**Background**

Builders and repairers of packaging lines and machine tools need a flange-mounted brushless AC servo motor for belt and screw axes. They order from our catalogue and have already chosen their drives and cables. It is a middle-priced product: cost matters, but a stopped line costs the buyer more.

**Goals**

- 6 kW at 2000 rpm without pause, in 40 °C air.
- 51 N m held at standstill, and 108 N m for 2 s.
- Rotor inertia no more than 0.012 kg m², balance to G2.5, and smooth turning at low speed.
- 1500 N across the middle of the shaft end, or 500 N along it.
- 15,000 hours without greasing.
- An encoder that can be changed with the motor on its machine.
- A warning to the drive before the winding overheats.

**Constraints**

- Drive: 240 V three-phase, 340 V bus, 50 A continuous and 106 A for 2 s, set for eight poles and a 2000-line optical encoder.
- Only two cables reach the motor. Their plugs fit MS3102 receptacles 32-17P and 20-29P.
- Mounting to IEC 60072 FF265: pilot 230 j6 by 4 mm, and four 15 mm holes on a 265 mm circle.
- Shaft end 42 k6, reaching 85 mm from the mounting face, with a 12 x 8 x 60 mm key.
- At most 270 mm square, 460 mm behind the mounting face, and 65 kg.
- Insulation class F. Dust and splashed coolant on the body. Some buyers will add a shaft seal, so leave room for one.
- 400 motors a year.
- The maker has presses, winding and varnishing, sheet-metal work, welding, machining, grinding and painting, and buys castings, forgings, extrusions, mouldings, bearings, magnets and connectors.

## Design

**Torque inside an inertia limit**

6 kW at 2000 rpm is 28.6 N m. The 51 N m at standstill sizes the copper. The 108 N m peak and the belt's 1500 N are the load cases for shaft, keys, bearings and joints.

Torque grows with rotor diameter squared times length, inertia with diameter to the fourth. A 97.6 mm rotor, 150 mm long, is about 0.0103 kg m² as a solid cylinder. A shorter 120 mm rotor gives the same torque in 99 mm but has 0.0156, over the limit. I take the slim one.

Eight poles and three phases give 24 slots at one slot per pole and phase. Each of twelve coils spans three slots and has eleven turns of eight 1.25 mm strands. Four in series make 44 turns a phase. With an estimated 3.5 mWb a pole, still to be measured, the constant is 1.5 x 4 x 44 x 0.0035 = 0.92 N m per peak ampere, or 1.31 per ampere rms. Stall then takes 39 A and the peak 83 A; hot, I allow 41 and 89 A. The drive gives 50 and 106 A. At 2000 rpm the back EMF between lines peaks at 224 V, below the bus.

One slot per pole and phase cogs every 15 degrees. I split the rotor into four like packs and turn each 3.75 degrees from the last, which spreads them over that period. The shaft's keyways set the stagger, so one lamination serves every pack. The two outer keys lie on one side of the shaft and the two inner ones opposite, which keeps them in balance.

The magnets are neodymium loaves, 5.5 mm thick, bonded between small lips and wound with 0.4 mm of glass band. The band stands 0.8 mm clear of the 100 mm stator bore. Aluminium rings at both ends take balancing putty.

**Getting 320 W out without a fan**

At 41 A the copper carries 4.2 A/mm², and 6.5 kg of it turns about 320 W into heat. With two cables there is no supply for a fan. A smooth body of this outline has 0.25 m² of surface. At 10 W/m²K it would run 128 K above the air, too hot for class F. Fins 15.5 mm high bring the surface to about 0.55 m² and the rise to 58 K, so the body runs near 100 °C.

A sand-cast finned body is the obvious rival. Drawn lengthways, 1 degree of draft over 272 mm would thicken each fin by 4.7 mm a side. An extrusion needs no draft, so the housing is sawn from 6063-T6 and bored.

The core is shrunk in, 0.10 to 0.27 mm tight. Aluminium outgrows steel, and a fit at its least opens near 70 °C. Retaining compound therefore goes on the core before the housing is lowered over it at 120 °C. At peak torque the compound's mean shear is only 0.013 MPa; its radial load when hot is the real question, to be worked out before release.

**Holding a shaft that changes length**

The belt puts 1500 x 343.5 / 277.8 = 1,855 N on the front bearing and 355 N on the rear. The 42 mm shaft end leads to a 45 mm seat, and I choose a sealed 6309. With a 53 kN rating its fatigue life is about 190,000 hours, far more than needed. The grease sets the service life, so both bearings have FKM seals and polyurea grease.

The frame can outgrow the shaft by about 0.2 mm between bearings. The front bearing is therefore fixed both ways, by a shoulder, retainer plate and circlip. The rear 6307 slides against a wave spring, and an O-ring in its seat stops the outer ring from creeping.

The shaft is C45. Its circlip groove, 42.5 mm across and 53 mm from the load, sees 10.6 MPa in bending. The peak torque adds 7.2 MPa in torsion. Both trebled for the notch, they combine to 49 MPa; C45 bears about 250 in reversed bending. At 108 N m the output key's flank bears about 41 MPa and each rotor key under 20, where 100 is usual.

**A box for everything that needs a hand**

Encoder, plugs and receptacles share a box behind the rear bearing. An encoder with its own shaft and a coupling would add length and another alignment. I use a hollow-shaft unit clamped on a stub, held against turning by a thin spring tether. A flat on the stub clocks it to the poles, and slots in the tether give 12 degrees of trim each way.

Three 10 mm² phase leads come through a grommet to a keyed socket, and the receptacle's leads plug into it. Soldering is done on the bench, never in the box. Three thermostats in series, one on each phase, open at 140 °C and signal the drive. The fourth power pin is earthed to a lug on bare metal.

**Tooling for 400 a year**

The two end pieces are sand cast in A356, which needs only patterns, then turned and drilled. That asks for draft, rounded pockets and stock on machined faces. Laminations run to 120,000 of each kind, which pays for progressive dies; the rotor's fits inside the slug from the stator's bore. Flat plates are laser cut, and the shaft is turned and ground.

**Putting in a rotor that pulls**

The magnets are bonded unmagnetised, and the banded rotor is magnetised as a whole. It then pulls sideways with an estimated 1.5 kN, so it cannot be guided by hand. The rear housing goes on first, with the leads drawn through. The flange and front bearing are fitted to the rotor on the bench. A jig holds the rotor between centres, with its rear quill through the 34 mm hole behind the bearing. Encoder, sockets, receptacles and cover follow from outside.

**Against the brief**

- 6 kW continuous, and 51 N m at standstill: currents fit the drive; temperatures to be tested, at standstill with one phase at its 58 A crest, where it makes twice its mean heat.
- 108 N m for 2 s: 89 A of 106, by calculation; to be tested with the flux.
- Drive, poles and encoder: met, with 240 V, eight poles and 2000 lines.
- Inertia: met at about 0.0104 kg m²; the lightening holes offset most of what the shaft and rings add.
- Balance and low-speed smoothness: to be tested.
- Shaft loads: met across the shaft, with the stresses above. Along it, 500 N inward passes through the circlip and the bearing to the retainer, at 125 N a screw; outward, the flange's shoulder takes it with the spring's 180 N. The 6309 can carry half its 31.5 kN static rating that way. Met.
- 15,000 hours: fatigue met; grease life to be tested.
- Encoder change: met for access. The rear cover comes off on four screws, and the power plug is drawn so that its leads can be held aside. A new encoder is trimmed against the back EMF, so the shaft must be free to spin. Whether buyers can free it on the machine has still to be asked.
- Overheat warning: built in; its response is to be tested.
- Two cables and their plugs: met, with receptacles 32-17P and 20-29P.
- FF265: met, with four 15 mm holes on 265 mm and the 4 mm pilot turned to j6, 229.987 to 230.016 mm. A lower limit of -0.015 mm would give the lathe 0.031 mm instead of 0.029, but would miss j6 by 0.002.
- Shaft end: met, 42.002 to 42.018 mm, reaching 85 mm, with the specified key.
- Size: met, 241 mm square and 412 mm behind the face with screw heads.
- Mass: met, at about 55 kg of 65: core 17, copper 7, rotor and shaft 11, housing 11, castings 6, the rest 3.
- Class F: not shown. The wire is class 200 and the liners' PPSU is usually rated to 160 °C, but the varnish and sleeves have still to be chosen, for at least 155 °C. The plugs in the rear box are rated to 125 °C, the encoder to 120.
- Dust and splashes: O-rings and gaskets close the body; to be tested. At the shaft only the bearing's own lips keep coolant out.
- Shaft seal: an 84 mm recess is left round the shaft, with 10 mm of depth free in front of the circlip; the seal is not designed, and must be for motors whose shaft coolant reaches.
- Cost: not costed; the bought parts need quotes.

The weak spots are the core's fit when hot, the bare front bearing, and a body too hot to touch. Black paint gives no hint of 100 °C, so a yellow hot-surface mark is glued to the side of the rear box, opposite the rating plate, and another to its cover. The manual, not written yet, must tell the machine builder to guard the body wherever hands can reach it. A guard slows the air, so the temperatures have to be tested with one on.

design.py (build123d, millimetres) builds the pieces and their assembly, and ends with product, the parts list, where each made piece names the folder of its shop programs. Its other words: bodies: what moves as one, the first standing still; joins: how the copies of a body hold; joints: a tree, each at 0 in the pose drawn; cables: drawn only; order: each copy with the way it comes from, and how far; show: about six seconds of the product at work; stands: false if it is held, hung or bolted down; mounted: what a wall, door or bench holds; carries: the load of its use; yearly: how many are made in a year; spec: the ratings, loads, sizes and flows of such a product; drives: what moves each axis; tools: tool points with their payload; tolerances: datums, sizes and fits that matter, by piece. Part 1 of 2:

FILE: design.py
"""Flange-mounted brushless AC servo motor: 6 kW at 2000 rpm, 240 V, 8 poles, 2000-line optical encoder.

Round pieces are built about z, with +z toward the drive end and +y up; the encoder's pieces have +z toward the rear.
In the product the shaft lies along x, and the mounting face is x = 0.
"""

import math

from build123d import *


# Fits and threads
SPIGOT_PLAY = 0.06
BEARING_GRIP = 0.01  # k5 seats
SEAT_LIMITS = (-0.008, 0.003)  # about the seats as drawn
END_GRIP, END_LIMITS = 0.01, (-0.008, 0.008)  # the k6 shaft end of IEC 60072
PILOT_LIMITS = (-0.013, 0.016)  # j6 of IEC 60072
STATOR_GRIP = 0.1  # the least; shrunk on over retaining compound rated to 175 C, which holds the core once the housing has grown hot
CORE_LIMITS, CORE_SEAT_LIMITS = (0, 0.125), (-0.046, 0)  # both lie on the tight side, the way that the die and the boring tool wear
ROTOR_PLAY, KEY_PLAY, KEY_GRIP = 0.05, 0.05, 0.04  # packs and rings slide on the shaft; its keyways are P9
STUB_PLAY, DOWEL_PLAY = 0.02, 0.1
LEAD_IN, EDGE_BREAK = 0.8, 0.5
PITCH = {3: 0.5, 4: 0.7, 5: 0.8, 6: 1, 8: 1.25}
TAP_DRILL = {3: 2.5, 4: 3.3, 5: 4.2, 6: 5, 8: 6.8}
CLEARANCE = {3: 3.4, 4: 4.5, 5: 5.5, 6: 6.6, 8: 9}
RUNOUT, PAD_RUNOUT = 3, 2  # pitches drilled past a thread; the pad's holes stay blind
DRAFT, POCKET_DRAFT, CAST_FILLET = 1, 2, 3

# Front flange, IEC 60072 FF265
FLANGE, FLANGE_T, FLANGE_CORNER = 241, 23, 25
PILOT_D, PILOT_H = 230, 4
BOLT_CIRCLE, BOLT_HOLE = 265, 15
DISH_D, DISH_DEPTH, DISH_SLOPE, NOSE_D = 195, 6, 2, 120
RECESS_D = 84  # takes the optional shaft seal
NOSE_CHAMFER = 1
POCKET_INNER_D, POCKET_OUTER_D, POCKET_FLOOR, RIBS, RIB_T = 148, 180, 13, 8, 7
AXIS_HEIGHT = FLANGE / 2

# Joints of the housing with both end pieces
SCREW, SCREW_CIRCLE, SCREW_SPREAD, COUNTERBORE = 8, 220, 15, 14
SCREW_LENGTH, SCREW_GRIP, SCREW_THREAD = 25, 10, 18
SPIGOT_D, FRONT_SPIGOT_L, REAR_SPIGOT_L = 196, 12, 10
O_RING_D, O_RING_CORD, O_GROOVE_W, O_GROOVE_AT = 192, 2.5, 3.15, 3
DOWEL_D, DOWEL_L, DOWEL_CIRCLE, DOWEL_DEPTH = 5, 12, 210, 7

# Finned housing
HOUSING_L, HOUSING_W, FACE_W, BARREL_D = 272, 239, 140, 225
FINS, FIN_PITCH, FIN_T, OUTER_FIN_T, FIN_H = 9, 12.7, 4, 10, 15.5
FIN_ROOT_R, FIN_TIP_R, VALLEY_R = 2.5, 1, 4
RAW_BORE, STATOR_SEAT_L = 187, 190
STATOR_KEYWAY_W, STATOR_KEYWAY_R = 5.5, 97.1

# Rear housing and cover
PLATE_W, PLATE_T = 214, 23
BOX_W, BOX_DIAGONAL, BOX_END, BOX_EDGE_R, PAD_HEIGHT = 168, 199.5, 109, 2, 87
BOX_WALL, PAD_WALL, PAD_STOCK, COVER_BOSS_D, MOUTH_R = 6, 11, 1.5, 14, 4.5
WINDING_ROOM_D, WINDING_ROOM_DEPTH = 180, 13
REAR_HUB_D, SHAFT_HOLE = 100, 34
BOSS_D, BOSS_FACE = 102, 27
LEAD_CIRCLE, POWER_LEAD_ANGLE, SENSOR_LEAD_ANGLE, GROMMET_WEB, GROMMET_BEAD = 132, 315, 45, 3, 0.6
EARTH_SCREW, EARTH_ANGLE, EARTH_BOSS_D, EARTH_WASHER = 6, 200, 15, (6.4, 11, 0.7)
LUG_T, LUG_W, LUG_TUBE, LUG_END = 2, 11, 6.8, 20.5
COVER_T, COVER_SCREW, COVER_CIRCLE, COVER_THREAD = 3.04, 5, 182, 11
SPONGE_T, SPACER = 3, (5.3, 8, 2)  # the spacers set the squeeze of the cover's gasket
GASKET_T, GASKET_GAP = 1, 0.8  # under the receptacles
LABEL_W, LABEL_H, LABEL_T, LABEL_AT, LABEL_RISE = 40, 58, 0.3, 76, 4
HOT_MARK_D, HOT_MARK_R = 58, 3  # the circle round the triangle, and its corners

# Receptacles, MIL-DTL-5015 type MS3102: shell 32 with four size 4 pins, shell 20 with seventeen size 16 pins
RECEPTACLE_AT, RECEPTACLE_FLANGE_T, PIN_RECESS, CUP_L, RECEPTACLE_BACK, SHELL_T = 69.5, 3.2, 3.5, 8, 12, 1.2
POWER = dict(side=-25, thread=50.8, bore=45.5, high=22.2, flange=57.2, holes=44.5, screw=4, tapped=7.2, body=47.6, hole=49, pin=5.7, cup=8)
SIGNAL = dict(side=35, thread=31.8, bore=27.5, high=19.1, flange=38.1, holes=29.4, screw=3, tapped=5.5, body=28.6, hole=30, pin=1.6, cup=2.6)
POWER_PIN_PITCH, SIGNAL_PIN_RINGS = 14.7, ((11, 9.5), (5, 4.8))
COUPLING_PITCH, COUPLING_TURNS = 25.4 / 18, 11  # 2-18 UNS and 1 1/4-18 UNEF for the plugs' nuts, drawn as rings

# Stator
CORE_D, CORE_BORE, LAMINATION_T, LAMINATIONS = 190, 100, 0.5, 300
SLOTS, TOOTH_W, SLOT_MOUTH, TIP_H, SLOT_NECK, SLOT_END, SLOT_R = 24, 7.2, 3, 1, 51.8, 77, 2
WELDS, WELD_GROOVE_R = 4, 2
STATOR_KEY = (5, 3, 40)
LINER_T, CUFF, WEDGE_W, WEDGE_T = 0.3, 3, 5.6, 2
COILS, COIL_SPAN, HEAD_GAP, LOW_HEAD_H, HIGH_HEAD_H = 12, 3, 4, 16, 12.7
LOW_HEAD_INNER, LOW_HEAD_OUTER, HIGH_HEAD_OUTER, HEAD_R = 78.5, 90.5, 77.2, 4.5
PAPER_LAP, SEPARATOR_OUTER, COLLAR_FOOT, LOW_HEAD_CORNER, LOW_HEAD_EDGE = 1, 81, 2.5, 2.5, 2.2
LACING_T, LACING_ANGLE, LACING_SLANT = 0.5, 3, (1, 2.6)
THERMOSTAT, THERMOSTAT_COILS = (7, 16, 3.7), (7, 9, 11)  # one on each phase

# Rotor
POLES, PACKS, ROTOR_FLATS, ROTOR_BORE, SKEW_STEP = 8, 4, 86.6, 50, 3.75
LIP_D, MAGNET_PLAY, PUNCH_R = 94, 0.2, 0.25  # the lips between the magnets' seats
LIGHTENING_D, LIGHTENING_CIRCLE = 12, 68
MAGNET_W, MAGNET_T, BAND_T = 31, 5.5, 0.4
RING_T, BALANCE_HOLES, BALANCE_D, BALANCE_CIRCLE = 8, 16, 10, 81
ROTOR_KEY, ROTOR_KEY_DEPTH, PACK_KEYWAY_DEPTH = (8, 7, 32), 4, 3.3  # DIN 6885
KEY_SIDES = (0, 180, 180, 0)  # the four keys balance one another, as a force and as a couple
ROTOR_NUT = dict(thread=48, pitch=1.5, outside=65, t=8, slots=6, wide=8, deep=3.3)  # DIN 70852
RING_SEAT_L, RELIEF_W, RELIEF_D, NUT_THREAD_L = 4.5, 3.15, 45.7, 11

# Shaft and main bearings
SHAFT_D, SHAFT_OUT, SHOULDER_AT, SHAFT_CHAMFER, CENTRE_MOUTH = 42, 85, 1, 1.5, 12.5
END_TAP, END_THREAD = 8, 19  # DIN 332 DS M8
OUTPUT_KEY, OUTPUT_KEY_DEPTH, OUTPUT_KEY_AT = (12, 8, 60), 5, 45  # DIN 6885
COLLAR_D, REAR_SHOULDER_D, NECK_D, STUB_D, STUB_MOUTH, STUB_TAP, STUB_THREAD = 56, 44, 30, 12, 6.5, 5, 13
FRONT_BEARING, REAR_BEARING, REAR_BEARING_AT = (45, 100, 25), (35, 80, 21), 7  # 6309 and 6307
STUB_FLAT, STUB_FLAT_L = 5, 21  # from the axis; it clocks the encoder
REAR_BEARING_PLAY, BALL_PLAY = 0.02, 0.05
CREEP_GROOVE_D = 84.1  # its O-ring keeps the floating ring from turning when the seat has grown hot
BEARING_NIP = 0.2  # the front outer ring stands proud of its seat, so that the retainer clamps it
FRONT_CLIP = dict(groove=42.5, slot=1.85, t=1.75, back=4.7, lug=6.7, wide=5, hole=2.5, gap=5.6)  # DIN 471
RETAINER_D, RETAINER_BORE, RETAINER_T, RETAINER_SCREW, RETAINER_CIRCLE, RETAINER_THREAD = 138, 88, 4.76, 6, 120, 14
RETAINER_SEAT, RETAINER_PLAY = 2, 0.6  # the recess that centres the retainer
WAVE_D, WAVE_BORE, WAVE_T, WAVE_H, SHIM_D, SHIM_BORE, SHIM_T = 79.4, 70, 0.8, 3.5, 79, 63, 1

# Encoder, a bought unit, and its tether
ENCODER_D, ENCODER_L, CAP_L, CAP_STEP, CAP_HOLE = 64, 28, 14, 0.4, 12
HUB_D, HUB_PLAY, HUB_NOSE, HUB_SOCKET_L, HUB_L, HUB_RIB = 20, 0.1, 3, 20, 26, 2
LAND_W, LAND_H = 49, 1  # the tether lies on this land only, and flexes beyond it
TETHER_T, TETHER_W, TETHER_SPAN, TETHER_WEB, TETHER_JOG, TETHER_R, TETHER_BORE = 0.3, 36, 103, 36, 5, 1.2, 29
TETHER_SCREW, TETHER_HOLES, TETHER_THREAD = 3, (42, 24), 7
WING_SCREW, WING_CIRCLE, WING_SWING, WING_THREAD, WING_CORNER, WING_WASHER = 4, 90, 12, 9, 3, (4.3, 9, 0.8)
SOCKET_W, SOCKET_H, SOCKET_ENDS, SOCKET_PITCH, SOCKET_WAYS, SOCKET_AT, PLUG_H, PLUG_GRIP = 4.3, 4.1, 3.3, 1.25, 15, 19, 7.3, 0.04

# Keyed plugs between the stator's leads and the receptacles' leads; their sockets stand on the encoder's boss, one below the encoder and one above
PHASE_PLUG = dict(side=-1, at=56, ways=3, pitch=11, first=16, thick=13, long=30, wall=1.5, entry=14, grip=16, spread=15, screw=4, tapped=9)
SENSOR_PLUG = dict(side=1, at=52, ways=2, pitch=3, first=6, thick=6, long=14, wall=1, entry=7, grip=8, spread=8, screw=3, tapped=7)
FOOT_T = 2

# Worked-out sizes, and stations along x
CORE_L = LAMINATIONS * LAMINATION_T
PACK_LAMINATIONS = LAMINATIONS // PACKS
PACK_L = CORE_L / PACKS
ROTOR_D = ROTOR_FLATS + 2 * MAGNET_T
KEY_ANGLES = [side + k * SKEW_STEP for k, side in enumerate(KEY_SIDES)]  # from the output key; the shaft sets the skew, so the packs are all alike
SLOT_ANGLE = 360 / SLOTS
COIL_INNER = SLOT_NECK + WEDGE_T
PAPER_INNER = COIL_INNER - PAPER_LAP
LOW_HEAD_END = HEAD_GAP + LOW_HEAD_H
HIGH_HEAD_BASE = LOW_HEAD_END + LINER_T
HEAD_END = HIGH_HEAD_BASE + HIGH_HEAD_H
REAR_BORE_FLOOR = REAR_BEARING_AT - REAR_BEARING[2] - WAVE_H - SHIM_T
JOINT_X = -FLANGE_T - HOUSING_L
CORE_FRONT = JOINT_X + STATOR_SEAT_L
CORE_REAR = CORE_FRONT - CORE_L
CORE_MIDDLE = CORE_FRONT - CORE_L / 2
PACK_MIDDLES = [CORE_FRONT - (k + 0.5) * PACK_L for k in range(PACKS)]
RELIEF_X = CORE_REAR - RING_SEAT_L - RELIEF_W
FLANGE_BACK = -FLANGE_T - FRONT_SPIGOT_L
RETAINER_FLOOR = FLANGE_BACK + RETAINER_SEAT
RETAINER_X = RETAINER_FLOOR - BEARING_NIP
FRONT_BEARING_X = RETAINER_X + FRONT_BEARING[2]
REAR_BEARING_X = JOINT_X + REAR_BEARING_AT
CREEP_RING_AT = REAR_BEARING_AT - REAR_BEARING[2] / 2
BOSS_X = JOINT_X - BOSS_FACE
ENCODER_X = BOSS_X - TETHER_JOG - TETHER_T
ENCODER_HUB_X = ENCODER_X + HUB_NOSE
STUB_X = BOSS_X + 1
SHAFT_REAR = ENCODER_HUB_X - HUB_SOCKET_L
COVER_X = JOINT_X - BOX_END - SPACER[2]

UP = (Align.CENTER, Align.CENTER, Align.MIN)
DOWN = (Align.CENTER, Align.CENTER, Align.MAX)


def polar(radius, angle):
    return radius * math.cos(math.radians(angle)), radius * math.sin(math.radians(angle))


def circle_of(diameter, count, start=0):
    return [polar(diameter / 2, start + 360 * k / count) for k in range(count)]


def square_of(wide, high, x=0, y=0):
    return [(x + i * wide / 2, y + j * high / 2) for i, j in ((1, 1), (-1, 1), (-1, -1), (1, -1))]


def slope(angle):
    return math.tan(math.radians(angle))


BOLTS = circle_of(BOLT_CIRCLE, 4, 45)
SCREWS = [polar(SCREW_CIRCLE / 2, 45 + 90 * k + side * SCREW_SPREAD) for k in range(4) for side in (-1, 1)]
FRONT_DOWEL, REAR_DOWEL = circle_of(DOWEL_CIRCLE, 2, 45)
RETAINER_SCREWS = circle_of(RETAINER_CIRCLE, 4, 45)
COVER_SCREWS = circle_of(COVER_CIRCLE, 4, 45)
WING_SCREWS = circle_of(WING_CIRCLE, 2)
TETHER_SCREWS = square_of(*TETHER_HOLES)
EARTH = polar(LEAD_CIRCLE / 2, EARTH_ANGLE)
POWER_GROMMET = dict(at=polar(LEAD_CIRCLE / 2, POWER_LEAD_ANGLE), hole=20, bore=15, rim=25, seat=27)
SENSOR_GROMMET = dict(at=polar(LEAD_CIRCLE / 2, SENSOR_LEAD_ANGLE), hole=12, bore=8, rim=16, seat=18)
POWER_PINS = square_of(POWER_PIN_PITCH, POWER_PIN_PITCH)
SIGNAL_PINS = [spot for count, radius in SIGNAL_PIN_RINGS for spot in circle_of(2 * radius, count, 180)] + [(0, 0)]
PAD = Plane((0, PAD_HEIGHT, -RECEPTACLE_AT), x_dir=(1, 0, 0), z_dir=(0, 1, 0))


def bore(diameter, depth):
    """A hole that goes down from each current location."""
    Cylinder(diameter / 2, depth, align=DOWN, mode=Mode.SUBTRACT)


def drill_depth(size, thread, runout=RUNOUT):
    return thread + runout * PITCH[size]


def tapped(size, thread, runout=RUNOUT):
    bore(size, thread)
    bore(TAP_DRILL[size], drill_depth(size, thread, runout))


def facing_back(z):
    """The plane at z whose normal is -z; spots on it are given through mirrored()."""
    return Plane((0, 0, z), x_dir=(-1, 0, 0), z_dir=(0, 0, -1))


def mirrored(spots):
    return [(-x, y) for x, y in spots]


def half_section(points, rounded=(), radius=0):
    """The (r, z) outline of a turned shape, with the listed corners rounded."""
    with BuildSketch() as section:
        Polygon(*points, align=None)
        if rounded:
            fillet([v for v in section.vertices() if any(math.dist((v.X, v.Y), points[k]) < 1e-6 for k in rounded)], radius)
    return Plane.XZ * section.sketch


def spigot_outline(face, way, length):
    """The (r, z) points of a spigot with its O-ring groove, from its root at z = face to its tip."""
    r, groove = (SPIGOT_D - SPIGOT_PLAY) / 2, O_RING_D / 2
    steps = [(r, 0), (r, O_GROOVE_AT), (groove, O_GROOVE_AT), (groove, O_GROOVE_AT + O_GROOVE_W), (r, O_GROOVE_AT + O_GROOVE_W), (r, length - LEAD_IN), (r - LEAD_IN, length)]
    return [(radius, face + way * z) for radius, z in steps]


# Front flange

def flange_outline():
    with BuildSketch() as outline:
        RectangleRounded(FLANGE, FLANGE, FLANGE_CORNER)
    return outline.sketch


def flange_dish(rise=1):
    """The ring-shaped hollow between the pilot's rim and the nose."""
    inner, outer, floor = NOSE_D / 2, DISH_D / 2, PILOT_H - DISH_DEPTH
    lean = DISH_SLOPE * rise / DISH_DEPTH
    return half_section([(inner - lean, PILOT_H + rise), (inner + DISH_SLOPE, floor), (outer - DISH_SLOPE, floor), (outer + lean, PILOT_H + rise)], (1, 2), CAST_FILLET + 1)


def flange_pockets(rise=1):
    """The pockets between the ribs behind the flange."""
    top = FLANGE_BACK - rise
    depth, lean = -POCKET_FLOOR - top, rise * slope(POCKET_DRAFT)
    with BuildPart() as pockets:
        with BuildSketch(Plane.XY.offset(top)) as plan:
            Circle(POCKET_OUTER_D / 2 + lean)
            Circle(POCKET_INNER_D / 2 - lean, mode=Mode.SUBTRACT)
            with PolarLocations(POCKET_INNER_D / 2, RIBS):
                Rectangle(POCKET_INNER_D / 2, RIB_T - 2 * lean, mode=Mode.SUBTRACT)
            fillet(plan.vertices(), 2 * CAST_FILLET + lean)
        extrude(amount=depth, taper=POCKET_DRAFT)
        fillet(pockets.edges().group_by(Axis.Z)[-1], CAST_FILLET)
    return pockets.part


def flange_seats():
    """The (r, z) points of the retainer's recess and the bearing's seat, from the back inward."""
    pilot, seat, c = (RETAINER_D + RETAINER_PLAY) / 2, FRONT_BEARING[1] / 2, EDGE_BREAK
    return [(pilot + c, FLANGE_BACK), (pilot, FLANGE_BACK + c), (pilot, RETAINER_FLOOR), (seat + LEAD_IN, RETAINER_FLOOR), (seat, RETAINER_FLOOR + LEAD_IN), (seat, FRONT_BEARING_X)]


def make_front_flange():
    """Origin: the middle of the mounting face."""
    recess, pockets, c = RECESS_D / 2, flange_pockets(), NOSE_CHAMFER
    with BuildPart() as flange:
        extrude(facing_back(0) * flange_outline(), FLANGE_T, taper=DRAFT)
        revolve(half_section([(0, 0), (PILOT_D / 2, 0), (PILOT_D / 2, PILOT_H - LEAD_IN), (PILOT_D / 2 - LEAD_IN, PILOT_H), (0, PILOT_H)]), Axis.Z)
        revolve(half_section([(0, -FLANGE_T), *spigot_outline(-FLANGE_T, -1, FRONT_SPIGOT_L), (0, FLANGE_BACK)]), Axis.Z)
        revolve(flange_dish(), Axis.Z, mode=Mode.SUBTRACT)
        add(pockets, mode=Mode.SUBTRACT)
        revolve(half_section([(0, PILOT_H), (recess + c, PILOT_H), (recess, PILOT_H - c), (recess, FRONT_BEARING_X), *reversed(flange_seats()), (0, FLANGE_BACK)]), Axis.Z, mode=Mode.SUBTRACT)
        with Locations(BOLTS):
            CounterSinkHole(BOLT_HOLE / 2, BOLT_HOLE / 2 + EDGE_BREAK, FLANGE_T, 90)
        with Locations(Plane.XY.offset(PILOT_H)):
            with Locations(SCREWS):
                bore(CLEARANCE[SCREW], PILOT_H + FLANGE_T)
                bore(COUNTERBORE, PILOT_H + FLANGE_T - SCREW_GRIP)
        with Locations(facing_back(RETAINER_FLOOR)), Locations(mirrored(RETAINER_SCREWS)):
            tapped(RETAINER_SCREW, RETAINER_THREAD)
        with Locations(facing_back(-FLANGE_T)), Locations(mirrored([FRONT_DOWEL])):
            bore(DOWEL_D + DOWEL_PLAY, DOWEL_DEPTH)
    return flange.part


# Finned housing

def cross_outline(across, tip_radius):
    """The barrel with a flat-topped block on each of its four sides."""
    with BuildSketch() as outline:
        Circle(BARREL_D / 2)
        Rectangle(across, across, mode=Mode.INTERSECT)
        Rectangle(across, FACE_W)
        Rectangle(FACE_W, across)
        tips = outline.vertices().filter_by(lambda v: abs(min(abs(v.X), abs(v.Y)) - FACE_W / 2) < 1e-6 and abs(max(abs(v.X), abs(v.Y)) - across / 2) < 1e-6)
        fillet(tips, tip_radius)
        fillet(outline.vertices().filter_by(lambda v: abs(math.hypot(v.X, v.Y) - BARREL_D / 2) < 1e-6 and abs(min(abs(v.X), abs(v.Y)) - FACE_W / 2) < 1e-6), VALLEY_R)
    return outline.sketch


def housing_section():
    """The extruded section."""
    tip, block = HOUSING_W / 2, cross_outline(HOUSING_W, FIN_TIP_R)
    fins = [(k - (FINS - 1) / 2) * FIN_PITCH for k in range(FINS)]
    starts = [OUTER_FIN_T - FACE_W / 2] + [y + FIN_T / 2 for y in fins]
    ends = [y - FIN_T / 2 for y in fins] + [FACE_W / 2 - OUTER_FIN_T]
    with BuildSketch() as section:
        add(block)
        for start, end in zip(starts, ends):
            with PolarLocations(tip, 4), Locations((0, (start + end) / 2)):
                RectangleRounded(2 * FIN_H, end - start, FIN_ROOT_R, mode=Mode.SUBTRACT)
        fillet(section.vertices().filter_by(lambda v: abs(max(abs(v.X), abs(v.Y)) - tip) < 1e-6 and min(abs(v.X), abs(v.Y)) < ends[-1] + 1e-6), FIN_TIP_R)
        Circle(RAW_BORE / 2, mode=Mode.SUBTRACT)
        with Locations((0, -RAW_BORE / 2)):
            RectangleRounded(STATOR_KEYWAY_W, 2 * STATOR_KEYWAY_R - RAW_BORE, 0.4, mode=Mode.SUBTRACT)
    return section.sketch


def housing_mouth(face, way, spigot):
    """The (r, z) points of the seat for a spigot, with a lead-in for its O-ring, from the end face inward."""
    r = SPIGOT_D / 2
    return [(r + LEAD_IN, face), (r, face + way * 2), (r, face + way * (spigot + 1))]


def make_housing():
    """Origin: the middle of the rear face."""
    rear, front, seat = housing_mouth(0, 1, REAR_SPIGOT_L), housing_mouth(HOUSING_L, -1, FRONT_SPIGOT_L), CORE_D / 2
    with BuildPart() as housing:
        extrude(housing_section(), HOUSING_L)
        revolve(half_section([(0, 0), *rear, (seat + LEAD_IN, rear[-1][1]), (seat, rear[-1][1] + 2), (seat, STATOR_SEAT_L), (0, STATOR_SEAT_L)]), Axis.Z, mode=Mode.SUBTRACT)
        revolve(half_section([(0, HOUSING_L), *front, (0, front[-1][1])]), Axis.Z, mode=Mode.SUBTRACT)
        for face, dowel in ((Plane.XY.offset(HOUSING_L), [FRONT_DOWEL]), (facing_back(0), mirrored([REAR_DOWEL]))):
            with Locations(face):
                with Locations(SCREWS):
                    tapped(SCREW, SCREW_THREAD)
                with Locations(dowel):
                    bore(DOWEL_D, DOWEL_DEPTH)
    return housing.part


# Rear housing, cover and gaskets

def octagon(across, diagonal, top):
    side, reach = across / 2, diagonal / math.sqrt(2)
    right = [(reach - side, -side), (side, side - reach), (side, reach - side), (reach - top, top)]
    return right + mirrored(reversed(right))


def box_outline(top=PAD_HEIGHT, grow=0):
    with BuildSketch() as outline:
        Polygon(*octagon(BOX_W + 2 * grow, BOX_DIAGONAL + 2 * grow, top + grow), align=None)
        fillet(outline.vertices(), BOX_EDGE_R + grow)
    return outline.sketch


def box_mouth():
    with BuildSketch() as mouth:
        Polygon(*octagon(BOX_W - 2 * BOX_WALL, BOX_DIAGONAL - 2 * BOX_WALL, PAD_HEIGHT - PAD_WALL), align=None)
        with PolarLocations(COVER_CIRCLE / 2, len(COVER_SCREWS), 45):
            Circle(COVER_BOSS_D / 2, mode=Mode.SUBTRACT)
        fillet(mouth.vertices(), MOUTH_R)
    return mouth.sketch


def rear_shell(stock=0):
    """Plate and box as cast, with the stock on the joint face, on the mouth and on the encoder's and the earth lug's bosses."""
    box_l, boss_h = BOX_END - PLATE_T + stock, BOSS_FACE - PLATE_T + stock
    outline, mouth, plate = box_outline(PAD_HEIGHT + PAD_STOCK, (BOX_END - PLATE_T) * slope(DRAFT)), box_mouth(), cross_outline(PLATE_W, BOX_EDGE_R)
    with BuildPart() as room:
        extrude(Plane.XY.offset(-BOX_END - stock) * mouth, box_l, taper=DRAFT)
        fillet(room.edges().group_by(Axis.Z)[-1], CAST_FILLET)
    with BuildPart() as shell:
        extrude(Plane.XY.offset(-PLATE_T) * plate, PLATE_T + stock, taper=DRAFT)
        extrude(facing_back(-PLATE_T) * outline, box_l, taper=DRAFT)
        add(room.part, mode=Mode.SUBTRACT)
        for spot, d in (((0, 0), BOSS_D), (EARTH, EARTH_BOSS_D)):
            with Locations((*spot, -PLATE_T)):
                Cone(d / 2, d / 2 + boss_h * slope(5), boss_h, align=DOWN)
        ledges = shell.faces().filter_by(Plane.XY).filter_by_position(Axis.Z, -PLATE_T - 0.1, -PLATE_T + 0.1)
        fillet([edge for ledge in ledges for root in ledge.inner_wires() for edge in root.edges()], BOX_EDGE_R)
    return shell.part


def winding_room(rise=1):
    """The ring-shaped hollow round the bearing hub, for the leads."""
    inner, outer, top = REAR_HUB_D / 2, WINDING_ROOM_D / 2, REAR_SPIGOT_L + rise
    lean, down = rise * slope(POCKET_DRAFT), (REAR_SPIGOT_L + WINDING_ROOM_DEPTH) * slope(POCKET_DRAFT)
    return half_section([(inner - lean, top), (inner + down, -WINDING_ROOM_DEPTH), (outer - down, -WINDING_ROOM_DEPTH), (outer + lean, top)], (1, 2), CAST_FILLET)


def receptacle_screws(size):
    return square_of(size["holes"], size["holes"], size["side"])


def foot_screws(size):
    return [polar(WING_CIRCLE / 2, 90 * size["side"] + way * size["spread"]) for way in (-1, 1)]


def make_rear_housing():
    """Origin: the middle of the joint face."""
    seat, shell = (REAR_BEARING[1] + REAR_BEARING_PLAY) / 2, rear_shell()
    with BuildPart() as housing:
        add(shell)
        revolve(half_section([(0, 0), *spigot_outline(0, 1, REAR_SPIGOT_L), (0, REAR_SPIGOT_L)]), Axis.Z)
        revolve(winding_room(), Axis.Z, mode=Mode.SUBTRACT)
        revolve(half_section([(0, REAR_SPIGOT_L), (seat + LEAD_IN, REAR_SPIGOT_L), (seat, REAR_SPIGOT_L - 2), (seat, REAR_BORE_FLOOR), (SHAFT_HOLE / 2, REAR_BORE_FLOOR),
                              (SHAFT_HOLE / 2, -BOSS_FACE), (0, -BOSS_FACE)]), Axis.Z, mode=Mode.SUBTRACT)
        with Locations((0, 0, CREEP_RING_AT)):
            Cylinder(CREEP_GROOVE_D / 2, O_GROOVE_W, mode=Mode.SUBTRACT)
        with Locations((0, PAD_HEIGHT, -PLATE_T)):
            Box(BOX_W, PLATE_W / 2 - PAD_HEIGHT, BOX_END, align=(Align.CENTER, Align.MIN, Align.MAX), mode=Mode.SUBTRACT)
        with Locations(facing_back(-PLATE_T)), Locations(SCREWS):
            bore(CLEARANCE[SCREW], PLATE_T)
            bore(COUNTERBORE, PLATE_T - SCREW_GRIP)
        with Locations([REAR_DOWEL]):
            bore(DOWEL_D + DOWEL_PLAY, DOWEL_DEPTH)
        for grommet in (POWER_GROMMET, SENSOR_GROMMET):
            with Locations((*grommet["at"], 0)):
                bore(grommet["hole"], PLATE_T)
                bore(grommet["seat"], PLATE_T - GROMMET_WEB)
        with Locations(facing_back(-BOSS_FACE)):
            with Locations(WING_SCREWS):
                tapped(WING_SCREW, WING_THREAD)
            for size in (PHASE_PLUG, SENSOR_PLUG):
                with Locations(foot_screws(size)):
                    tapped(size["screw"], size["tapped"])
            with Locations(mirrored([EARTH])):
                bore(EARTH_SCREW, BOSS_FACE - WINDING_ROOM_DEPTH)
        with Locations(facing_back(-BOX_END)), Locations(COVER_SCREWS):
            tapped(COVER_SCREW, COVER_THREAD)
        with Locations(PAD):
            for size in (POWER, SIGNAL):
                with Locations((size["side"], 0)):
                    bore(size["hole"], PAD_WALL + 3)
                with Locations(receptacle_screws(size)):
                    tapped(size["screw"], size["tapped"], PAD_RUNOUT)
    return housing.part


def make_rear_cover():
    outline = box_outline()
    with BuildPart() as cover:
        with BuildSketch():
            add(outline)
            with Locations(COVER_SCREWS):
                Circle(CLEARANCE[COVER_SCREW] / 2, mode=Mode.SUBTRACT)
        extrude(amount=COVER_T)
    return cover.part


def make_cover_gasket():
    outline, mouth = box_outline(), box_mouth()
    with BuildPart() as gasket:
        with BuildSketch():
            add(outline)
            add(mouth, mode=Mode.SUBTRACT)
            with Locations(COVER_SCREWS):
                Circle(SPACER[1] / 2, mode=Mode.SUBTRACT)
        extrude(amount=SPONGE_T)
    return gasket.part


def receptacle_flange(size):
    with BuildSketch() as flange:
        RectangleRounded(size["flange"], size["flange"], (size["flange"] - size["holes"]) / 2 - 1)
        with Locations(square_of(size["holes"], size["holes"])):
            Circle(CLEARANCE[size["screw"]] / 2, mode=Mode.SUBTRACT)
        Circle(size["body"] / 2, mode=Mode.SUBTRACT)
    return flange.sketch


def make_receptacle_gasket(size):
    with BuildPart() as gasket:
        extrude(receptacle_flange(size), GASKET_T)
    return gasket.part


def make_rating_plate():
    with BuildPart() as plate:
        with BuildSketch():
            RectangleRounded(LABEL_W, LABEL_H, 2.5)
        extrude(amount=LABEL_T)
    return plate.part


def make_hot_mark():
    """A triangle that points up (+y); its symbol is printed."""
    with BuildPart() as mark:
        with BuildSketch() as triangle:
            Polygon(*circle_of(HOT_MARK_D, 3, 90), align=None)
            fillet(triangle.vertices(), HOT_MARK_R)
        extrude(amount=LABEL_T)
    return mark.part


# Receptacles: origin in the middle of the flange's underside

def make_receptacle_shell(size):
    r, inside, back, top = size["thread"] / 2, size["bore"] / 2, size["body"] / 2, RECEPTACLE_FLANGE_T + size["high"]
    root = r - 0.6 * COUPLING_PITCH
    thread = [(r if k % 2 else root, top - k * COUPLING_PITCH / 2) for k in range(2 * COUPLING_TURNS + 1)]
    with BuildPart() as shell:
        extrude(receptacle_flange(size), RECEPTACLE_FLANGE_T)
        revolve(half_section([(back - SHELL_T, -RECEPTACLE_BACK), (back, -RECEPTACLE_BACK), (back, RECEPTACLE_FLANGE_T), (root, RECEPTACLE_FLANGE_T), *reversed(thread),
                              (inside + 0.3, top), (inside, top - 0.3), (inside, RECEPTACLE_FLANGE_T), (back - SHELL_T, RECEPTACLE_FLANGE_T)]), Axis.Z)
        with Locations((inside, 0, RECEPTACLE_FLANGE_T)):
            Box(2.4, 2.4, size["high"] - 1, align=UP)  # the polarising key
    return shell.part


def make_receptacle_insert(size, pins):
    with BuildPart() as insert:
        with BuildSketch(Plane.XY.offset(-RECEPTACLE_BACK)):
            Circle(size["body"] / 2 - SHELL_T)
            with Locations(pins):
                Circle(size["pin"] / 2, mode=Mode.SUBTRACT)
        extrude(amount=RECEPTACLE_BACK + RECEPTACLE_FLANGE_T)
    return insert.part


def make_receptacle_pin(size):
    with BuildPart() as pin:
        with Locations((0, 0, -RECEPTACLE_BACK)):
            Cylinder(size["pin"] / 2, RECEPTACLE_BACK + RECEPTACLE_FLANGE_T + size["high"] - PIN_RECESS, align=UP)
            Cylinder(size["cup"] / 2, CUP_L, align=DOWN)  # the solder cup, filled
        fillet(pin.edges().sort_by(Axis.Z)[-1], 0.45 * size["pin"])
    return pin.part


# Stator

def slot_half_width(radius, inset=0):
    """The teeth have parallel sides."""
    return radius * slope(SLOT_ANGLE / 2) - (TOOTH_W / 2 + inset) / math.cos(math.radians(SLOT_ANGLE / 2))


def slot_room(start, inset):
    """A slot along +x from the radius start to its end, less inset on its sides and end."""
    end = SLOT_END - inset
    with BuildSketch() as room:
        Polygon(*[(r, side * slot_half_width(r, inset)) for r, side in ((start, -1), (end, -1), (end, 1), (start, 1))], align=None)
        fillet(room.vertices().group_by(Axis.X)[-1], SLOT_R - inset)
    return room.sketch


def slot_outline():
    tip, neck, room = CORE_BORE / 2 + TIP_H, slot_half_width(SLOT_NECK), slot_room(SLOT_NECK, 0)
    side = [(CORE_BORE / 2 - 1, SLOT_MOUTH / 2), (tip, SLOT_MOUTH / 2), (SLOT_NECK, neck)]
    with BuildSketch() as slot:
        add(room)
        Polygon(*[(r, -w) for r, w in side], *reversed(side), align=None)
    return slot.sketch


FIRST_SLOT = POWER_LEAD_ANGLE % SLOT_ANGLE - SLOT_ANGLE / 2  # a coil's head lies centred on the leads' grommet


def make_stator_lamination():
    slot, r = slot_outline(), (CORE_D + STATOR_GRIP) / 2
    with BuildPart() as lamination:
        with BuildSketch():
            Circle(r)
            Circle(CORE_BORE / 2, mode=Mode.SUBTRACT)
            with PolarLocations(0, SLOTS, FIRST_SLOT):
                add(slot, mode=Mode.SUBTRACT)
            with PolarLocations(r, WELDS, 45):
                Circle(WELD_GROOVE_R, mode=Mode.SUBTRACT)
            with Locations((0, -CORE_D / 2)):
                Rectangle(*STATOR_KEY[:2], mode=Mode.SUBTRACT)
        extrude(amount=LAMINATION_T)
    return lamination.part


def make_slot_liner():
    """It reaches the tooth tips, and laps the wedge. Origin: on the motor's axis, in the middle of the core, as for wedge and coil."""
    outside, inside = slot_room(SLOT_NECK, 0), slot_room(SLOT_NECK - 1, LINER_T)
    with BuildPart() as liner:
        with BuildSketch():
            add(outside)
            add(inside, mode=Mode.SUBTRACT)
        extrude(amount=CORE_L / 2 + CUFF, both=True)
    return liner.part


def make_slot_wedge():
    with BuildPart() as wedge:
        with Locations((SLOT_NECK + WEDGE_T / 2, 0)):
            Box(WEDGE_T, WEDGE_W, CORE_L + 2 * CUFF)
    return wedge.part


def between_teeth(slots, inner, outer, flank):
    """The ring sector about +x that covers so many slots. Its sides run along the teeth beside them, so far inside their centre lines (outside, if negative)."""
    half = slots * SLOT_ANGLE / 2
    apex = flank / math.sin(math.radians(half))
    with BuildSketch() as sector:
        with Locations((apex, 0)):
            Polygon((0, 0), polar(2 * outer, -half), polar(2 * outer, half), align=None)
        Circle(outer, mode=Mode.INTERSECT)
        Circle(inner, mode=Mode.SUBTRACT)
    return sector.sketch


def head_window(inner, inset=0):
    """The opening in a low head. Two legs of the other phases rise through it, a tooth's width from its sides."""
    sector = between_teeth(COIL_SPAN - 1, inner, LOW_HEAD_INNER - inset, inset - TOOTH_W / 2)
    with BuildSketch() as window:
        add(sector)
        fillet(window.vertices().group_by(Axis.X)[-1], LOW_HEAD_CORNER - inset)
    return window.sketch


def make_coil():
    """Eleven turns of eight 1.25 mm strands, drawn as one bundle. Its high head (+z) runs straight, its low head is bent back over the yoke."""
    end, leg, flank = CORE_L / 2, slot_room(COIL_INNER, LINER_T), TOOTH_W / 2 + LINER_T
    high = between_teeth(COIL_SPAN + 1, COIL_INNER, HIGH_HEAD_OUTER, flank)
    low = between_teeth(COIL_SPAN + 1, COIL_INNER, LOW_HEAD_OUTER, flank)
    window = head_window(PAPER_INNER)
    with BuildPart() as coil:
        with BuildSketch(Plane.XY.offset(end + HIGH_HEAD_BASE)) as plan:
            add(high)
            fillet(plan.vertices(), HEAD_R + 0.5)
        extrude(amount=HIGH_HEAD_H)
        fillet(coil.edges().group_by(Axis.Z)[-1], HEAD_R)
        with BuildSketch(Plane.XY.offset(-end - HEAD_GAP)) as plan:
            add(low)
            add(window, mode=Mode.SUBTRACT)
            fillet(plan.vertices().filter_by(lambda v: not COIL_INNER + 1 < math.hypot(v.X, v.Y) < LOW_HEAD_OUTER - 1), LOW_HEAD_CORNER)
        extrude(amount=-LOW_HEAD_H)
        fillet(coil.edges().group_by(Axis.Z)[0], LOW_HEAD_EDGE)
        with BuildSketch(Plane.XY.offset(-end - HEAD_GAP)):
            with PolarLocations(0, 2, -COIL_SPAN * SLOT_ANGLE / 2, 2 * COIL_SPAN * SLOT_ANGLE):
                add(leg)
        extrude(amount=HEAD_GAP + CORE_L + HIGH_HEAD_BASE)
    return coil.part


def make_phase_separator():
    """It lies under a coil's high head, from leg to leg, and laps the two low heads that this head crosses."""
    sector = between_teeth(COIL_SPAN - 1, PAPER_INNER, SEPARATOR_OUTER, -TOOTH_W / 2)
    with BuildPart() as separator:
        with BuildSketch() as plan:
            add(sector)
            fillet(plan.vertices(), 2)
        extrude(amount=LINER_T)
    return separator.part


def make_phase_collar():
    """It lines a low head's window, from the slot liners' cuffs up to the separators. Origin: on the motor's axis, at the core's end."""
    outside, inside = head_window(PAPER_INNER), head_window(PAPER_INNER - 1, LINER_T)
    with BuildPart() as collar:
        with BuildSketch(Plane.XY.offset(COLLAR_FOOT)):
            add(outside)
            add(inside, mode=Mode.SUBTRACT)
        extrude(amount=LOW_HEAD_END - COLLAR_FOOT)
    return collar.part


def make_lacing():
    """Tape round the whole end winding at a tooth: a low head, the high head that crosses it, their papers and the link in the step between them. Origin as the collar's."""
    corners = [(PAPER_INNER, COLLAR_FOOT), (LOW_HEAD_OUTER, COLLAR_FOOT), (LOW_HEAD_OUTER, LOW_HEAD_END - LACING_SLANT[0]), (HIGH_HEAD_OUTER - LACING_SLANT[1], HEAD_END), (PAPER_INNER, HEAD_END)]
    with BuildPart() as lacing:
        with BuildSketch(Plane.XZ.rotated((0, 0, -LACING_ANGLE / 2))) as loop:
            Polygon(*corners, align=None)
            fillet(loop.vertices().group_by(Axis.Y)[-1], HEAD_R)
            fillet(loop.vertices().group_by(Axis.X)[-1] + loop.vertices().group_by(Axis.Y)[0], HEAD_GAP - COLLAR_FOOT)
            bundle = loop.face()
            offset(amount=LACING_T)
            add(bundle, mode=Mode.SUBTRACT)
        revolve(axis=Axis.Z, revolution_arc=LACING_ANGLE)
    return lacing.part


def make_thermostat():
    with BuildPart() as thermostat:
        Box(*THERMOSTAT, align=UP)
        fillet(thermostat.edges().filter_by(Axis.Y), 1)
    return thermostat.part


# Rotor

def shaft_outline():
    """The (r, z) points of the shaft from its drive end to the encoder's stub; z is 0 at the mounting face."""
    out, collar, shoulder, neck, stub = (SHAFT_D + END_GRIP) / 2, COLLAR_D / 2, REAR_SHOULDER_D / 2, NECK_D / 2, (STUB_D - STUB_PLAY) / 2
    front, rear, seat, thread = (FRONT_BEARING[0] + BEARING_GRIP) / 2, (REAR_BEARING[0] + BEARING_GRIP) / 2, (ROTOR_BORE - ROTOR_PLAY) / 2, ROTOR_NUT["thread"] / 2
    stack_front, stack_rear, thread_end, rear_end = CORE_FRONT + RING_T, CORE_REAR - RING_SEAT_L, RELIEF_X - NUT_THREAD_L, REAR_BEARING_X - REAR_BEARING[2] - 1
    c, run = LEAD_IN, 0.8 * ROTOR_NUT["pitch"]
    return [(out - SHAFT_CHAMFER, SHAFT_OUT), (out, SHAFT_OUT - SHAFT_CHAMFER), (out, SHOULDER_AT), (front - c, SHOULDER_AT), (front, SHOULDER_AT - c), (front, RETAINER_X),
            (collar - c, RETAINER_X), (collar, RETAINER_X - c), (collar, stack_front), (seat, stack_front), (seat, stack_rear + seat - thread),
            (thread, stack_rear), (thread, thread_end + run), (thread - run, thread_end), (shoulder, thread_end),
            (shoulder, REAR_BEARING_X), (rear, REAR_BEARING_X), (rear, rear_end + c), (rear - c, rear_end), (neck, rear_end), (neck, STUB_X + c), (neck - c, STUB_X),
            (stub, STUB_X), (stub, SHAFT_REAR + c), (stub - c, SHAFT_REAR)]


# Key, diameter of its seat, depth, station and angle
KEYWAYS = [(OUTPUT_KEY, SHAFT_D, OUTPUT_KEY_DEPTH, OUTPUT_KEY_AT, 0), *[(ROTOR_KEY, ROTOR_BORE, ROTOR_KEY_DEPTH, x, angle) for x, angle in zip(PACK_MIDDLES, KEY_ANGLES)]]


def key_floor(diameter, depth, z, angle):
    """The floor of a keyway in the shaft; at angle 0 it faces down."""
    return Plane((*polar(diameter / 2 - depth, angle - 90), z), x_dir=(0, 0, 1), z_dir=(*polar(1, angle - 90), 0))


def centre_depth(mouth, size):
    """How deep a 60 degree centre runs from its mouth to the thread."""
    return (mouth - size) / 2 / slope(30)


def make_shaft():
    outline = shaft_outline()
    with BuildPart() as shaft:
        revolve(half_section([(0, SHAFT_OUT), *outline, (0, SHAFT_REAR)]), Axis.Z)
        for groove, wide, z in ((FRONT_CLIP["groove"], FRONT_CLIP["slot"], FRONT_BEARING_X), (RELIEF_D, RELIEF_W, RELIEF_X)):
            with BuildSketch(Plane.XY.offset(z)):
                Circle(COLLAR_D / 2)
                Circle(groove / 2, mode=Mode.SUBTRACT)
            extrude(amount=wide, mode=Mode.SUBTRACT)
        for face, mouth, size, thread in ((Plane.XY.offset(SHAFT_OUT), CENTRE_MOUTH, END_TAP, END_THREAD), (facing_back(SHAFT_REAR), STUB_MOUTH, STUB_TAP, STUB_THREAD)):
            with Locations(face):
                tapped(size, thread)
                Cone(size / 2, mouth / 2, centre_depth(mouth, size), align=DOWN, mode=Mode.SUBTRACT)
        for (wide, high, long), *seat in KEYWAYS:
            with BuildSketch(key_floor(*seat)):
                SlotOverall(long, wide - KEY_GRIP)
            extrude(amount=high, mode=Mode.SUBTRACT)
        with Locations((0, -STUB_FLAT, SHAFT_REAR)):
            Box(STUB_D, STUB_D, STUB_FLAT_L, align=(Align.CENTER, Align.MAX, Align.MIN), mode=Mode.SUBTRACT)
    return shaft.part


def rotor_outline():
    """Eight seats for the magnets, with lips between them."""
    with BuildSketch() as outline:
        Circle(LIP_D / 2)
        with PolarLocations(ROTOR_FLATS / 2, POLES, 180 / POLES):
            Rectangle(MAGNET_T, MAGNET_W + MAGNET_PLAY, align=(Align.MIN, Align.CENTER), mode=Mode.SUBTRACT)
        fillet(outline.vertices(), PUNCH_R)
    return outline.sketch


def rotor_bore():
    """Its keyway lies under a lip, between two lightening holes, so either face may go forward."""
    with BuildSketch() as hole:
        Circle(ROTOR_BORE / 2)
        with Locations((0, -ROTOR_BORE / 2)):
            RectangleRounded(ROTOR_KEY[0] + KEY_PLAY, 2 * PACK_KEYWAY_DEPTH, PUNCH_R)
    return hole.sketch


def make_rotor_lamination():
    """It fits inside the slug from a stator lamination's bore."""
    outline, hole = rotor_outline(), rotor_bore()
    with BuildPart() as lamination:
        with BuildSketch():
            add(outline)
            add(hole, mode=Mode.SUBTRACT)
            with PolarLocations(LIGHTENING_CIRCLE / 2, POLES, 180 / POLES):
                Circle(LIGHTENING_D / 2, mode=Mode.SUBTRACT)
        extrude(amount=LAMINATION_T)
    return lamination.part


def make_magnet():
    """Origin: the middle of its pack."""
    with BuildPart() as magnet:
        with BuildSketch() as loaf:
            with Locations((ROTOR_FLATS / 2, 0)):
                Rectangle(MAGNET_T + 1, MAGNET_W, align=(Align.MIN, Align.CENTER))
            Circle(ROTOR_D / 2, mode=Mode.INTERSECT)
            chamfer(loaf.vertices().group_by(Axis.X)[0], PUNCH_R)
        extrude(amount=PACK_L / 2 - 0.1, both=True)
    return magnet.part


def make_balance_ring():
    with BuildPart() as ring:
        with BuildSketch():
            Circle(ROTOR_D / 2)
            Circle(ROTOR_BORE / 2, mode=Mode.SUBTRACT)
        extrude(amount=RING_T)
        chamfer(ring.edges().filter_by(GeomType.CIRCLE), EDGE_BREAK)
        with PolarLocations(BALANCE_CIRCLE / 2, BALANCE_HOLES):
            Hole(BALANCE_D / 2)  # for balancing putty
    return ring.part


def make_ring(inside, outside, high):
    """The rotor band, the shim, spacers and washers."""
    with BuildPart() as ring:
        with BuildSketch():
            Circle(outside / 2)
            Circle(inside / 2, mode=Mode.SUBTRACT)
        extrude(amount=high)
    return ring.part


def make_bearing_retainer():
    with BuildPart() as retainer:
        with BuildSketch():
            Circle(RETAINER_D / 2)
            Circle(RETAINER_BORE / 2, mode=Mode.SUBTRACT)
            with Locations(RETAINER_SCREWS):
                Circle(CLEARANCE[RETAINER_SCREW] / 2, mode=Mode.SUBTRACT)
        extrude(amount=RETAINER_T)
    return retainer.part


# Encoder

def hub_outline(play=0):
    r, middle = HUB_D / 2 + play, HUB_L / 2
    return [(0, 0), (r, 0), (r, middle - HUB_RIB - play), (r + HUB_RIB, middle - HUB_RIB - play), (r + HUB_RIB, middle + HUB_RIB + play), (r, middle + HUB_RIB + play), (r, HUB_L + play), (0, HUB_L + play)]


def make_encoder_body():
    """Flange, metal cap and keyed socket. Origin: the middle of the face that the tether is screwed to."""
    r, seam, long = ENCODER_D / 2, ENCODER_L - CAP_L, SOCKET_WAYS * SOCKET_PITCH + SOCKET_ENDS
    with BuildPart() as body:
        revolve(half_section([(0, 0), (r - CAP_STEP, 0), (r - CAP_STEP, seam), (r, seam), (r, ENCODER_L), (0, ENCODER_L)], (4,), 1.5), Axis.Z)
        revolve(half_section([(radius, z - HUB_NOSE) for radius, z in hub_outline(HUB_PLAY)]), Axis.Z, mode=Mode.SUBTRACT)
        Hole(CAP_HOLE / 2)
        with PolarLocations(LAND_W / 2, 2):
            Box(r, ENCODER_D, LAND_H, align=(Align.MIN, Align.CENTER, Align.MIN), mode=Mode.SUBTRACT)
        with Locations(facing_back(0)), Locations(TETHER_SCREWS):
            tapped(TETHER_SCREW, TETHER_THREAD)
        with Locations((0, SOCKET_AT, ENCODER_L)):
            Box(long, SOCKET_W, SOCKET_H, align=UP)
        with Locations((0, SOCKET_AT, ENCODER_L + SOCKET_H)):
            Box(long - 2, SOCKET_W - 1.4, SOCKET_H - 1, align=DOWN, mode=Mode.SUBTRACT)
            with Locations((0, SOCKET_W / 2)):
                Box(long / 3, 2, SOCKET_H - 1, align=DOWN, mode=Mode.SUBTRACT)  # the keyway
    return body.part


def make_encoder_hub():
    """The flat in its socket lies at the index. Origin: the middle of its open end."""
    with BuildPart() as hub:
        revolve(half_section(hub_outline()), Axis.Z)
        with BuildSketch():
            Circle(STUB_D / 2)
            with Locations((0, -STUB_FLAT - STUB_PLAY)):
                Rectangle(STUB_D, STUB_D, align=(Align.CENTER, Align.MAX), mode=Mode.SUBTRACT)
        extrude(amount=HUB_SOCKET_L, mode=Mode.SUBTRACT)
        Cone(STUB_D / 2 + EDGE_BREAK, STUB_FLAT, STUB_D / 2 + EDGE_BREAK - STUB_FLAT, align=UP, mode=Mode.SUBTRACT)
        Hole(CLEARANCE[STUB_TAP] / 2)
    return hub.part


def wing_slots(shift=0):
    """The arc slots in which the encoder is turned to align it with the magnets; shift moves them outward in the flat blank."""
    with BuildSketch() as slots:
        with BuildLine(mode=Mode.PRIVATE) as path:
            CenterArc((shift, 0), WING_CIRCLE / 2, -WING_SWING, 2 * WING_SWING)
        with PolarLocations(0, 2):
            SlotArc(path.edge(), CLEARANCE[WING_SCREW])
    return slots.sketch

def make_encoder_tether():
    """Origin: on the axis, in the plane that the wings lie on. It is stiff in turning and gives along the shaft."""
    tip, web, t, slots = TETHER_SPAN / 2, TETHER_WEB, TETHER_T, wing_slots()
    side = [(web, TETHER_JOG), (web, 0), (tip, 0), (tip, t), (web + t, t), (web + t, TETHER_JOG + t)]
    with BuildPart() as tether:
        with BuildSketch(Plane.XZ) as strip:
            Polygon(*side, *mirrored(reversed(side)), align=None)
            for corners, radius in (((side[0], side[4]), TETHER_R), ((side[1], side[5]), TETHER_R + t)):
                fillet([v for v in strip.vertices() if any(math.dist((abs(v.X), v.Y), corner) < 1e-6 for corner in corners)], radius)
        extrude(amount=TETHER_W / 2, both=True)
        fillet(tether.edges().filter_by(Axis.Z).filter_by(lambda e: abs(abs(e.center().X) - tip) < 1e-6), WING_CORNER)
        extrude(slots, t, mode=Mode.SUBTRACT)
        Hole(TETHER_BORE / 2)
        with Locations(TETHER_SCREWS):
            Hole(CLEARANCE[TETHER_SCREW] / 2)
    return tether.part


def make_signal_plug():
    """Origin: the foot of its socket."""
    long = SOCKET_WAYS * SOCKET_PITCH + SOCKET_ENDS
    with BuildPart() as plug:
        with Locations((0, 0, 1)):
            Box(long - 2 + PLUG_GRIP, SOCKET_W - 1.4 + PLUG_GRIP, PLUG_H - 1, align=UP)
            with Locations((0, SOCKET_W / 2 - 0.5)):
                Box(long / 3, 1.6, PLUG_H - 1, align=UP)  # the key and latch
    return plug.part


# Plugs of the stator's leads. Origin: on the motor's axis, on the encoder's boss; the socket's mouth faces +x

def way_height(size, way):
    return size["first"] + way * size["pitch"]


def plug_section(size, grow=0):
    """The plug's outline with the rib that keys it, in the plane of the socket's floor."""
    wide, high = size["thick"] - 2 * size["wall"] + grow, size["ways"] * size["pitch"] + grow
    with BuildSketch(Plane.YZ.offset(size["long"] / 2 - size["entry"])) as section:
        with Locations((size["side"] * size["at"], way_height(size, (size["ways"] - 1) / 2))):
            Rectangle(wide, high)
            with Locations((size["side"] * wide / 2, size["pitch"] / 2)):
                Rectangle(size["wall"], size["pitch"] / 2)
    return section.sketch


def make_socket(size):
    screws, mouth, top = foot_screws(size), plug_section(size), way_height(size, size["ways"] - 0.5) + size["wall"]
    inner, outer = abs(screws[0][1]) - size["screw"] - 0.5, size["at"] + size["thick"] / 2
    with BuildPart() as socket:
        with BuildSketch():
            with Locations((0, size["side"] * (inner + outer) / 2)):
                RectangleRounded(2 * (abs(screws[0][0]) + size["screw"] + 0.5), outer - inner, 1)
            with Locations(screws):
                Circle(CLEARANCE[size["screw"]] / 2, mode=Mode.SUBTRACT)
        extrude(amount=FOOT_T)
        with Locations((0, size["side"] * size["at"])):
            Box(size["long"], size["thick"], top, align=UP)
        extrude(mouth, size["entry"], mode=Mode.SUBTRACT)
    return socket.part


def make_plug(size):
    section = plug_section(size, PLUG_GRIP)
    with BuildPart() as plug:
        extrude(section, size["entry"] + size["grip"])
        chamfer(plug.edges().group_by(Axis.X)[0], 0.2 * size["wall"])
    return plug.part


# Standard parts

HEADS = {"ISO4762": {3: (5.5, 3, 2.5), 4: (7, 4, 3), 5: (8.5, 5, 4), 6: (10, 6, 5), 8: (13, 8, 6)}, "ISO7380": {5: (9.5, 2.75, 3)},
         "ISO7045": {3: (5.6, 2.4, 3), 4: (8, 3.1, 4)}}  # across, high, recess


def make_screw(standard, size, length):
    across, high, recess = HEADS[standard][size]
    with BuildPart() as screw:
        Cylinder(across / 2, high, align=UP)
        fillet(screw.edges().sort_by(Axis.Z)[-1], high * (0.1 if standard == "ISO4762" else 0.5))
        Cylinder(size / 2, length, align=DOWN)
        chamfer(screw.edges().sort_by(Axis.Z)[0], 0.6 * PITCH[size])
        with BuildSketch(Plane.XY.offset(high)):
            if standard == "ISO7045":
                arm = [(recess / 10, -recess / 10), (recess / 2, -recess / 10), (recess / 2, recess / 10)]
                Polygon(*[Vector(p).rotate(Axis.Z, a) for a in (0, 90, 180, 270) for p in arm], align=None)
            else:
                RegularPolygon(recess / 2, 6, major_radius=False)
        extrude(amount=-0.55 * high, mode=Mode.SUBTRACT)
    return screw.part


def make_bearing_ring(sizes, outer):
    """One ring of a sealed ball bearing. The outer one carries the seals and the row of balls, which runs in the inner one's groove."""
    inside, outside, wide = sizes[0] / 2, sizes[1] / 2, sizes[2]
    race, rim, edge, ball = inside + 0.31 * (outside - inside), outside - 0.24 * (outside - inside), 0.05 * wide, 0.3 * (outside - inside)
    if outer:
        side = [(race + BALL_PLAY, 0.3), (rim, 0.3), (rim, 0), (outside - edge, 0), (outside, edge)]
    else:
        side = [(inside, edge), (inside + edge, 0), (race, 0)]
    with BuildPart() as ring:
        revolve(half_section(side + [(r, wide - z) for r, z in reversed(side)]), Axis.Z)
        with Locations((0, 0, wide / 2)):
            Torus((inside + outside) / 2, ball - BALL_PLAY * outer, mode=Mode.ADD if outer else Mode.SUBTRACT)
    return ring.part


def make_circlip(groove, slot, t, back, lug, wide, hole, gap):
    inner, across = groove / 2, (gap + wide) / 2
    with BuildPart() as clip:
        with BuildSketch() as flat:
            with Locations((0, 0.2 * back)):
                Circle(inner + 0.8 * back)
            with Locations((-across, -0.6 * inner), (across, -0.6 * inner)):
                Rectangle(wide, inner + lug, align=(Align.CENTER, Align.MAX))
            Circle(inner + lug, mode=Mode.INTERSECT)
            Circle(inner, mode=Mode.SUBTRACT)
            Rectangle(gap, inner + 2 * lug, align=(Align.CENTER, Align.MAX), mode=Mode.SUBTRACT)
            fillet(flat.vertices(), 0.15 * back)
            down = math.sqrt((inner + lug - hole) ** 2 - across**2)
            with Locations((-across, -down), (across, -down)):
                Circle(hole / 2, mode=Mode.SUBTRACT)
        extrude(amount=t)
    return clip.part


def make_slotted_nut(thread, pitch, outside, t, slots, wide, deep):
    with BuildPart() as nut:
        with BuildSketch():
            Circle(outside / 2)
            Circle(thread / 2, mode=Mode.SUBTRACT)
        extrude(amount=t)
        chamfer(nut.edges().filter_by(GeomType.CIRCLE), pitch / 3)
        with PolarLocations(outside / 2, slots):
            Box(2 * deep, wide, t, align=UP, mode=Mode.SUBTRACT)
    return nut.part


def make_wave_spring():
    wave = (WAVE_H - WAVE_T) / 2
    rims = [Edge.make_spline([(*polar(d / 2, a), wave + wave * math.cos(math.radians(3 * a))) for a in range(0, 360, 10)], periodic=True) for d in (WAVE_BORE, WAVE_D)]
    with BuildPart() as spring:
        extrude(Face.make_surface_from_curves(*rims), WAVE_T, dir=(0, 0, 1))
    return spring.part


def make_key(wide, high, long):
    with BuildPart() as key:
        with BuildSketch():
            SlotOverall(long, wide)
        extrude(amount=high)
        chamfer(key.edges().group_by(Axis.Z)[0] + key.edges().group_by(Axis.Z)[-1], 0.4)
    return key.part


def make_dowel():
    with BuildPart() as dowel:
        Cylinder(DOWEL_D / 2, DOWEL_L, align=UP)
        chamfer(dowel.edges().filter_by(GeomType.CIRCLE), 0.5)
    return dowel.part


def make_o_ring(inside):
    with BuildPart() as ring:
        Torus((inside + O_RING_CORD) / 2, O_RING_CORD / 2)
    return ring.part


def make_grommet(size):
    """Origin: the middle of the web that it sits in. It is pushed in until its bead snaps out behind the web."""
    inside, hole, rim, web = size["bore"] / 2, size["hole"] / 2, size["rim"] / 2, GROMMET_WEB / 2
    with BuildPart() as grommet:
        revolve(half_section([(inside, web + 2), (rim, web + 2), (rim, web), (hole, web), (hole, -web), (hole + GROMMET_BEAD, -web), (hole - GROMMET_BEAD, -web - 2), (inside, -web - 2)],
                             (0, 1, 7), 0.6), Axis.Z)
    return grommet.part


def make_earth_lug():
    with BuildPart() as lug:
        with BuildSketch():
            with Locations((LUG_W / 4, 0)):
                SlotOverall(1.5 * LUG_W, LUG_W)
            Circle(3.2, mode=Mode.SUBTRACT)
        extrude(amount=LUG_T)
        with BuildSketch(Plane.YZ.offset(LUG_END)):
            with Locations((0, LUG_TUBE / 2 + 0.2)):
                Circle(LUG_TUBE / 2)
        extrude(amount=7.5 - LUG_END)
    return lug.part


# Places in the product

def forward(x, spot=(0, 0), turn=0):
    """At station x, with the piece's z toward the drive end; spot is (y, height above the axis)."""
    return Plane((x, spot[0], AXIS_HEIGHT + spot[1]), x_dir=(0, 1, 0), z_dir=(1, 0, 0)).location * Rot(0, 0, turn)


def rearward(x, spot=(0, 0)):
    return forward(x, spot) * Rot(0, 180, 0)


def on_pad(size, spot=(0, 0), rise=GASKET_GAP):
    return forward(JOINT_X) * PAD.location * Pos(size["side"] + spot[0], spot[1], rise)


def under(x, radius):
    """A key in a keyway whose floor lies at that radius below the axis."""
    return Plane((x, 0, AXIS_HEIGHT - radius), x_dir=(1, 0, 0), z_dir=(0, 0, -1)).location


def coil_angle(k):
    """Coil 3 lies under the leads' grommet. At the rear, odd coils have their high head and even ones their low head; k % 3 is the phase."""
    return POWER_LEAD_ANGLE + (k - 3) * 360 / COILS


slot_places = [forward(CORE_MIDDLE, turn=FIRST_SLOT + k * SLOT_ANGLE) for k in range(SLOTS)]
coil_places = [forward(CORE_MIDDLE, turn=coil_angle(k)) * Rot(180 * (k % 2), 0, 0) for k in range(COILS)]  # every other one end for end
separator_places = [place * Pos(0, 0, CORE_L / 2 + LOW_HEAD_END) for place in coil_places]
collar_places = [place * Rot(180, 0, 0) * Pos(0, 0, CORE_L / 2) for place in coil_places]
lacing_places = [place * Rot(0, 0, side * SLOT_ANGLE) for place in collar_places for side in (-1, 1)]
thermostat_places = [coil_places[k] * Pos((COIL_INNER + HIGH_HEAD_OUTER) / 2, 0, CORE_L / 2 + HEAD_END) for k in THERMOSTAT_COILS]
key_places = [forward(0) * key_floor(*seat).location for key, *seat in KEYWAYS]
pack_places = [forward(x, turn=angle) for x, angle in zip(PACK_MIDDLES, KEY_ANGLES)]
rotor_lamination_places = [place * Pos(0, 0, k * LAMINATION_T - PACK_L / 2) for place in pack_places for k in range(PACK_LAMINATIONS)]
magnet_places = [place * Rot(0, 0, 360 * (k + 0.5) / POLES) for place in pack_places for k in range(POLES)]
label_place = (forward(JOINT_X - BOX_END, (-BOX_W / 2, LABEL_RISE)) * Rot(0, -90 - DRAFT, 0) * Pos(BOX_END - LABEL_AT, 0, 0))
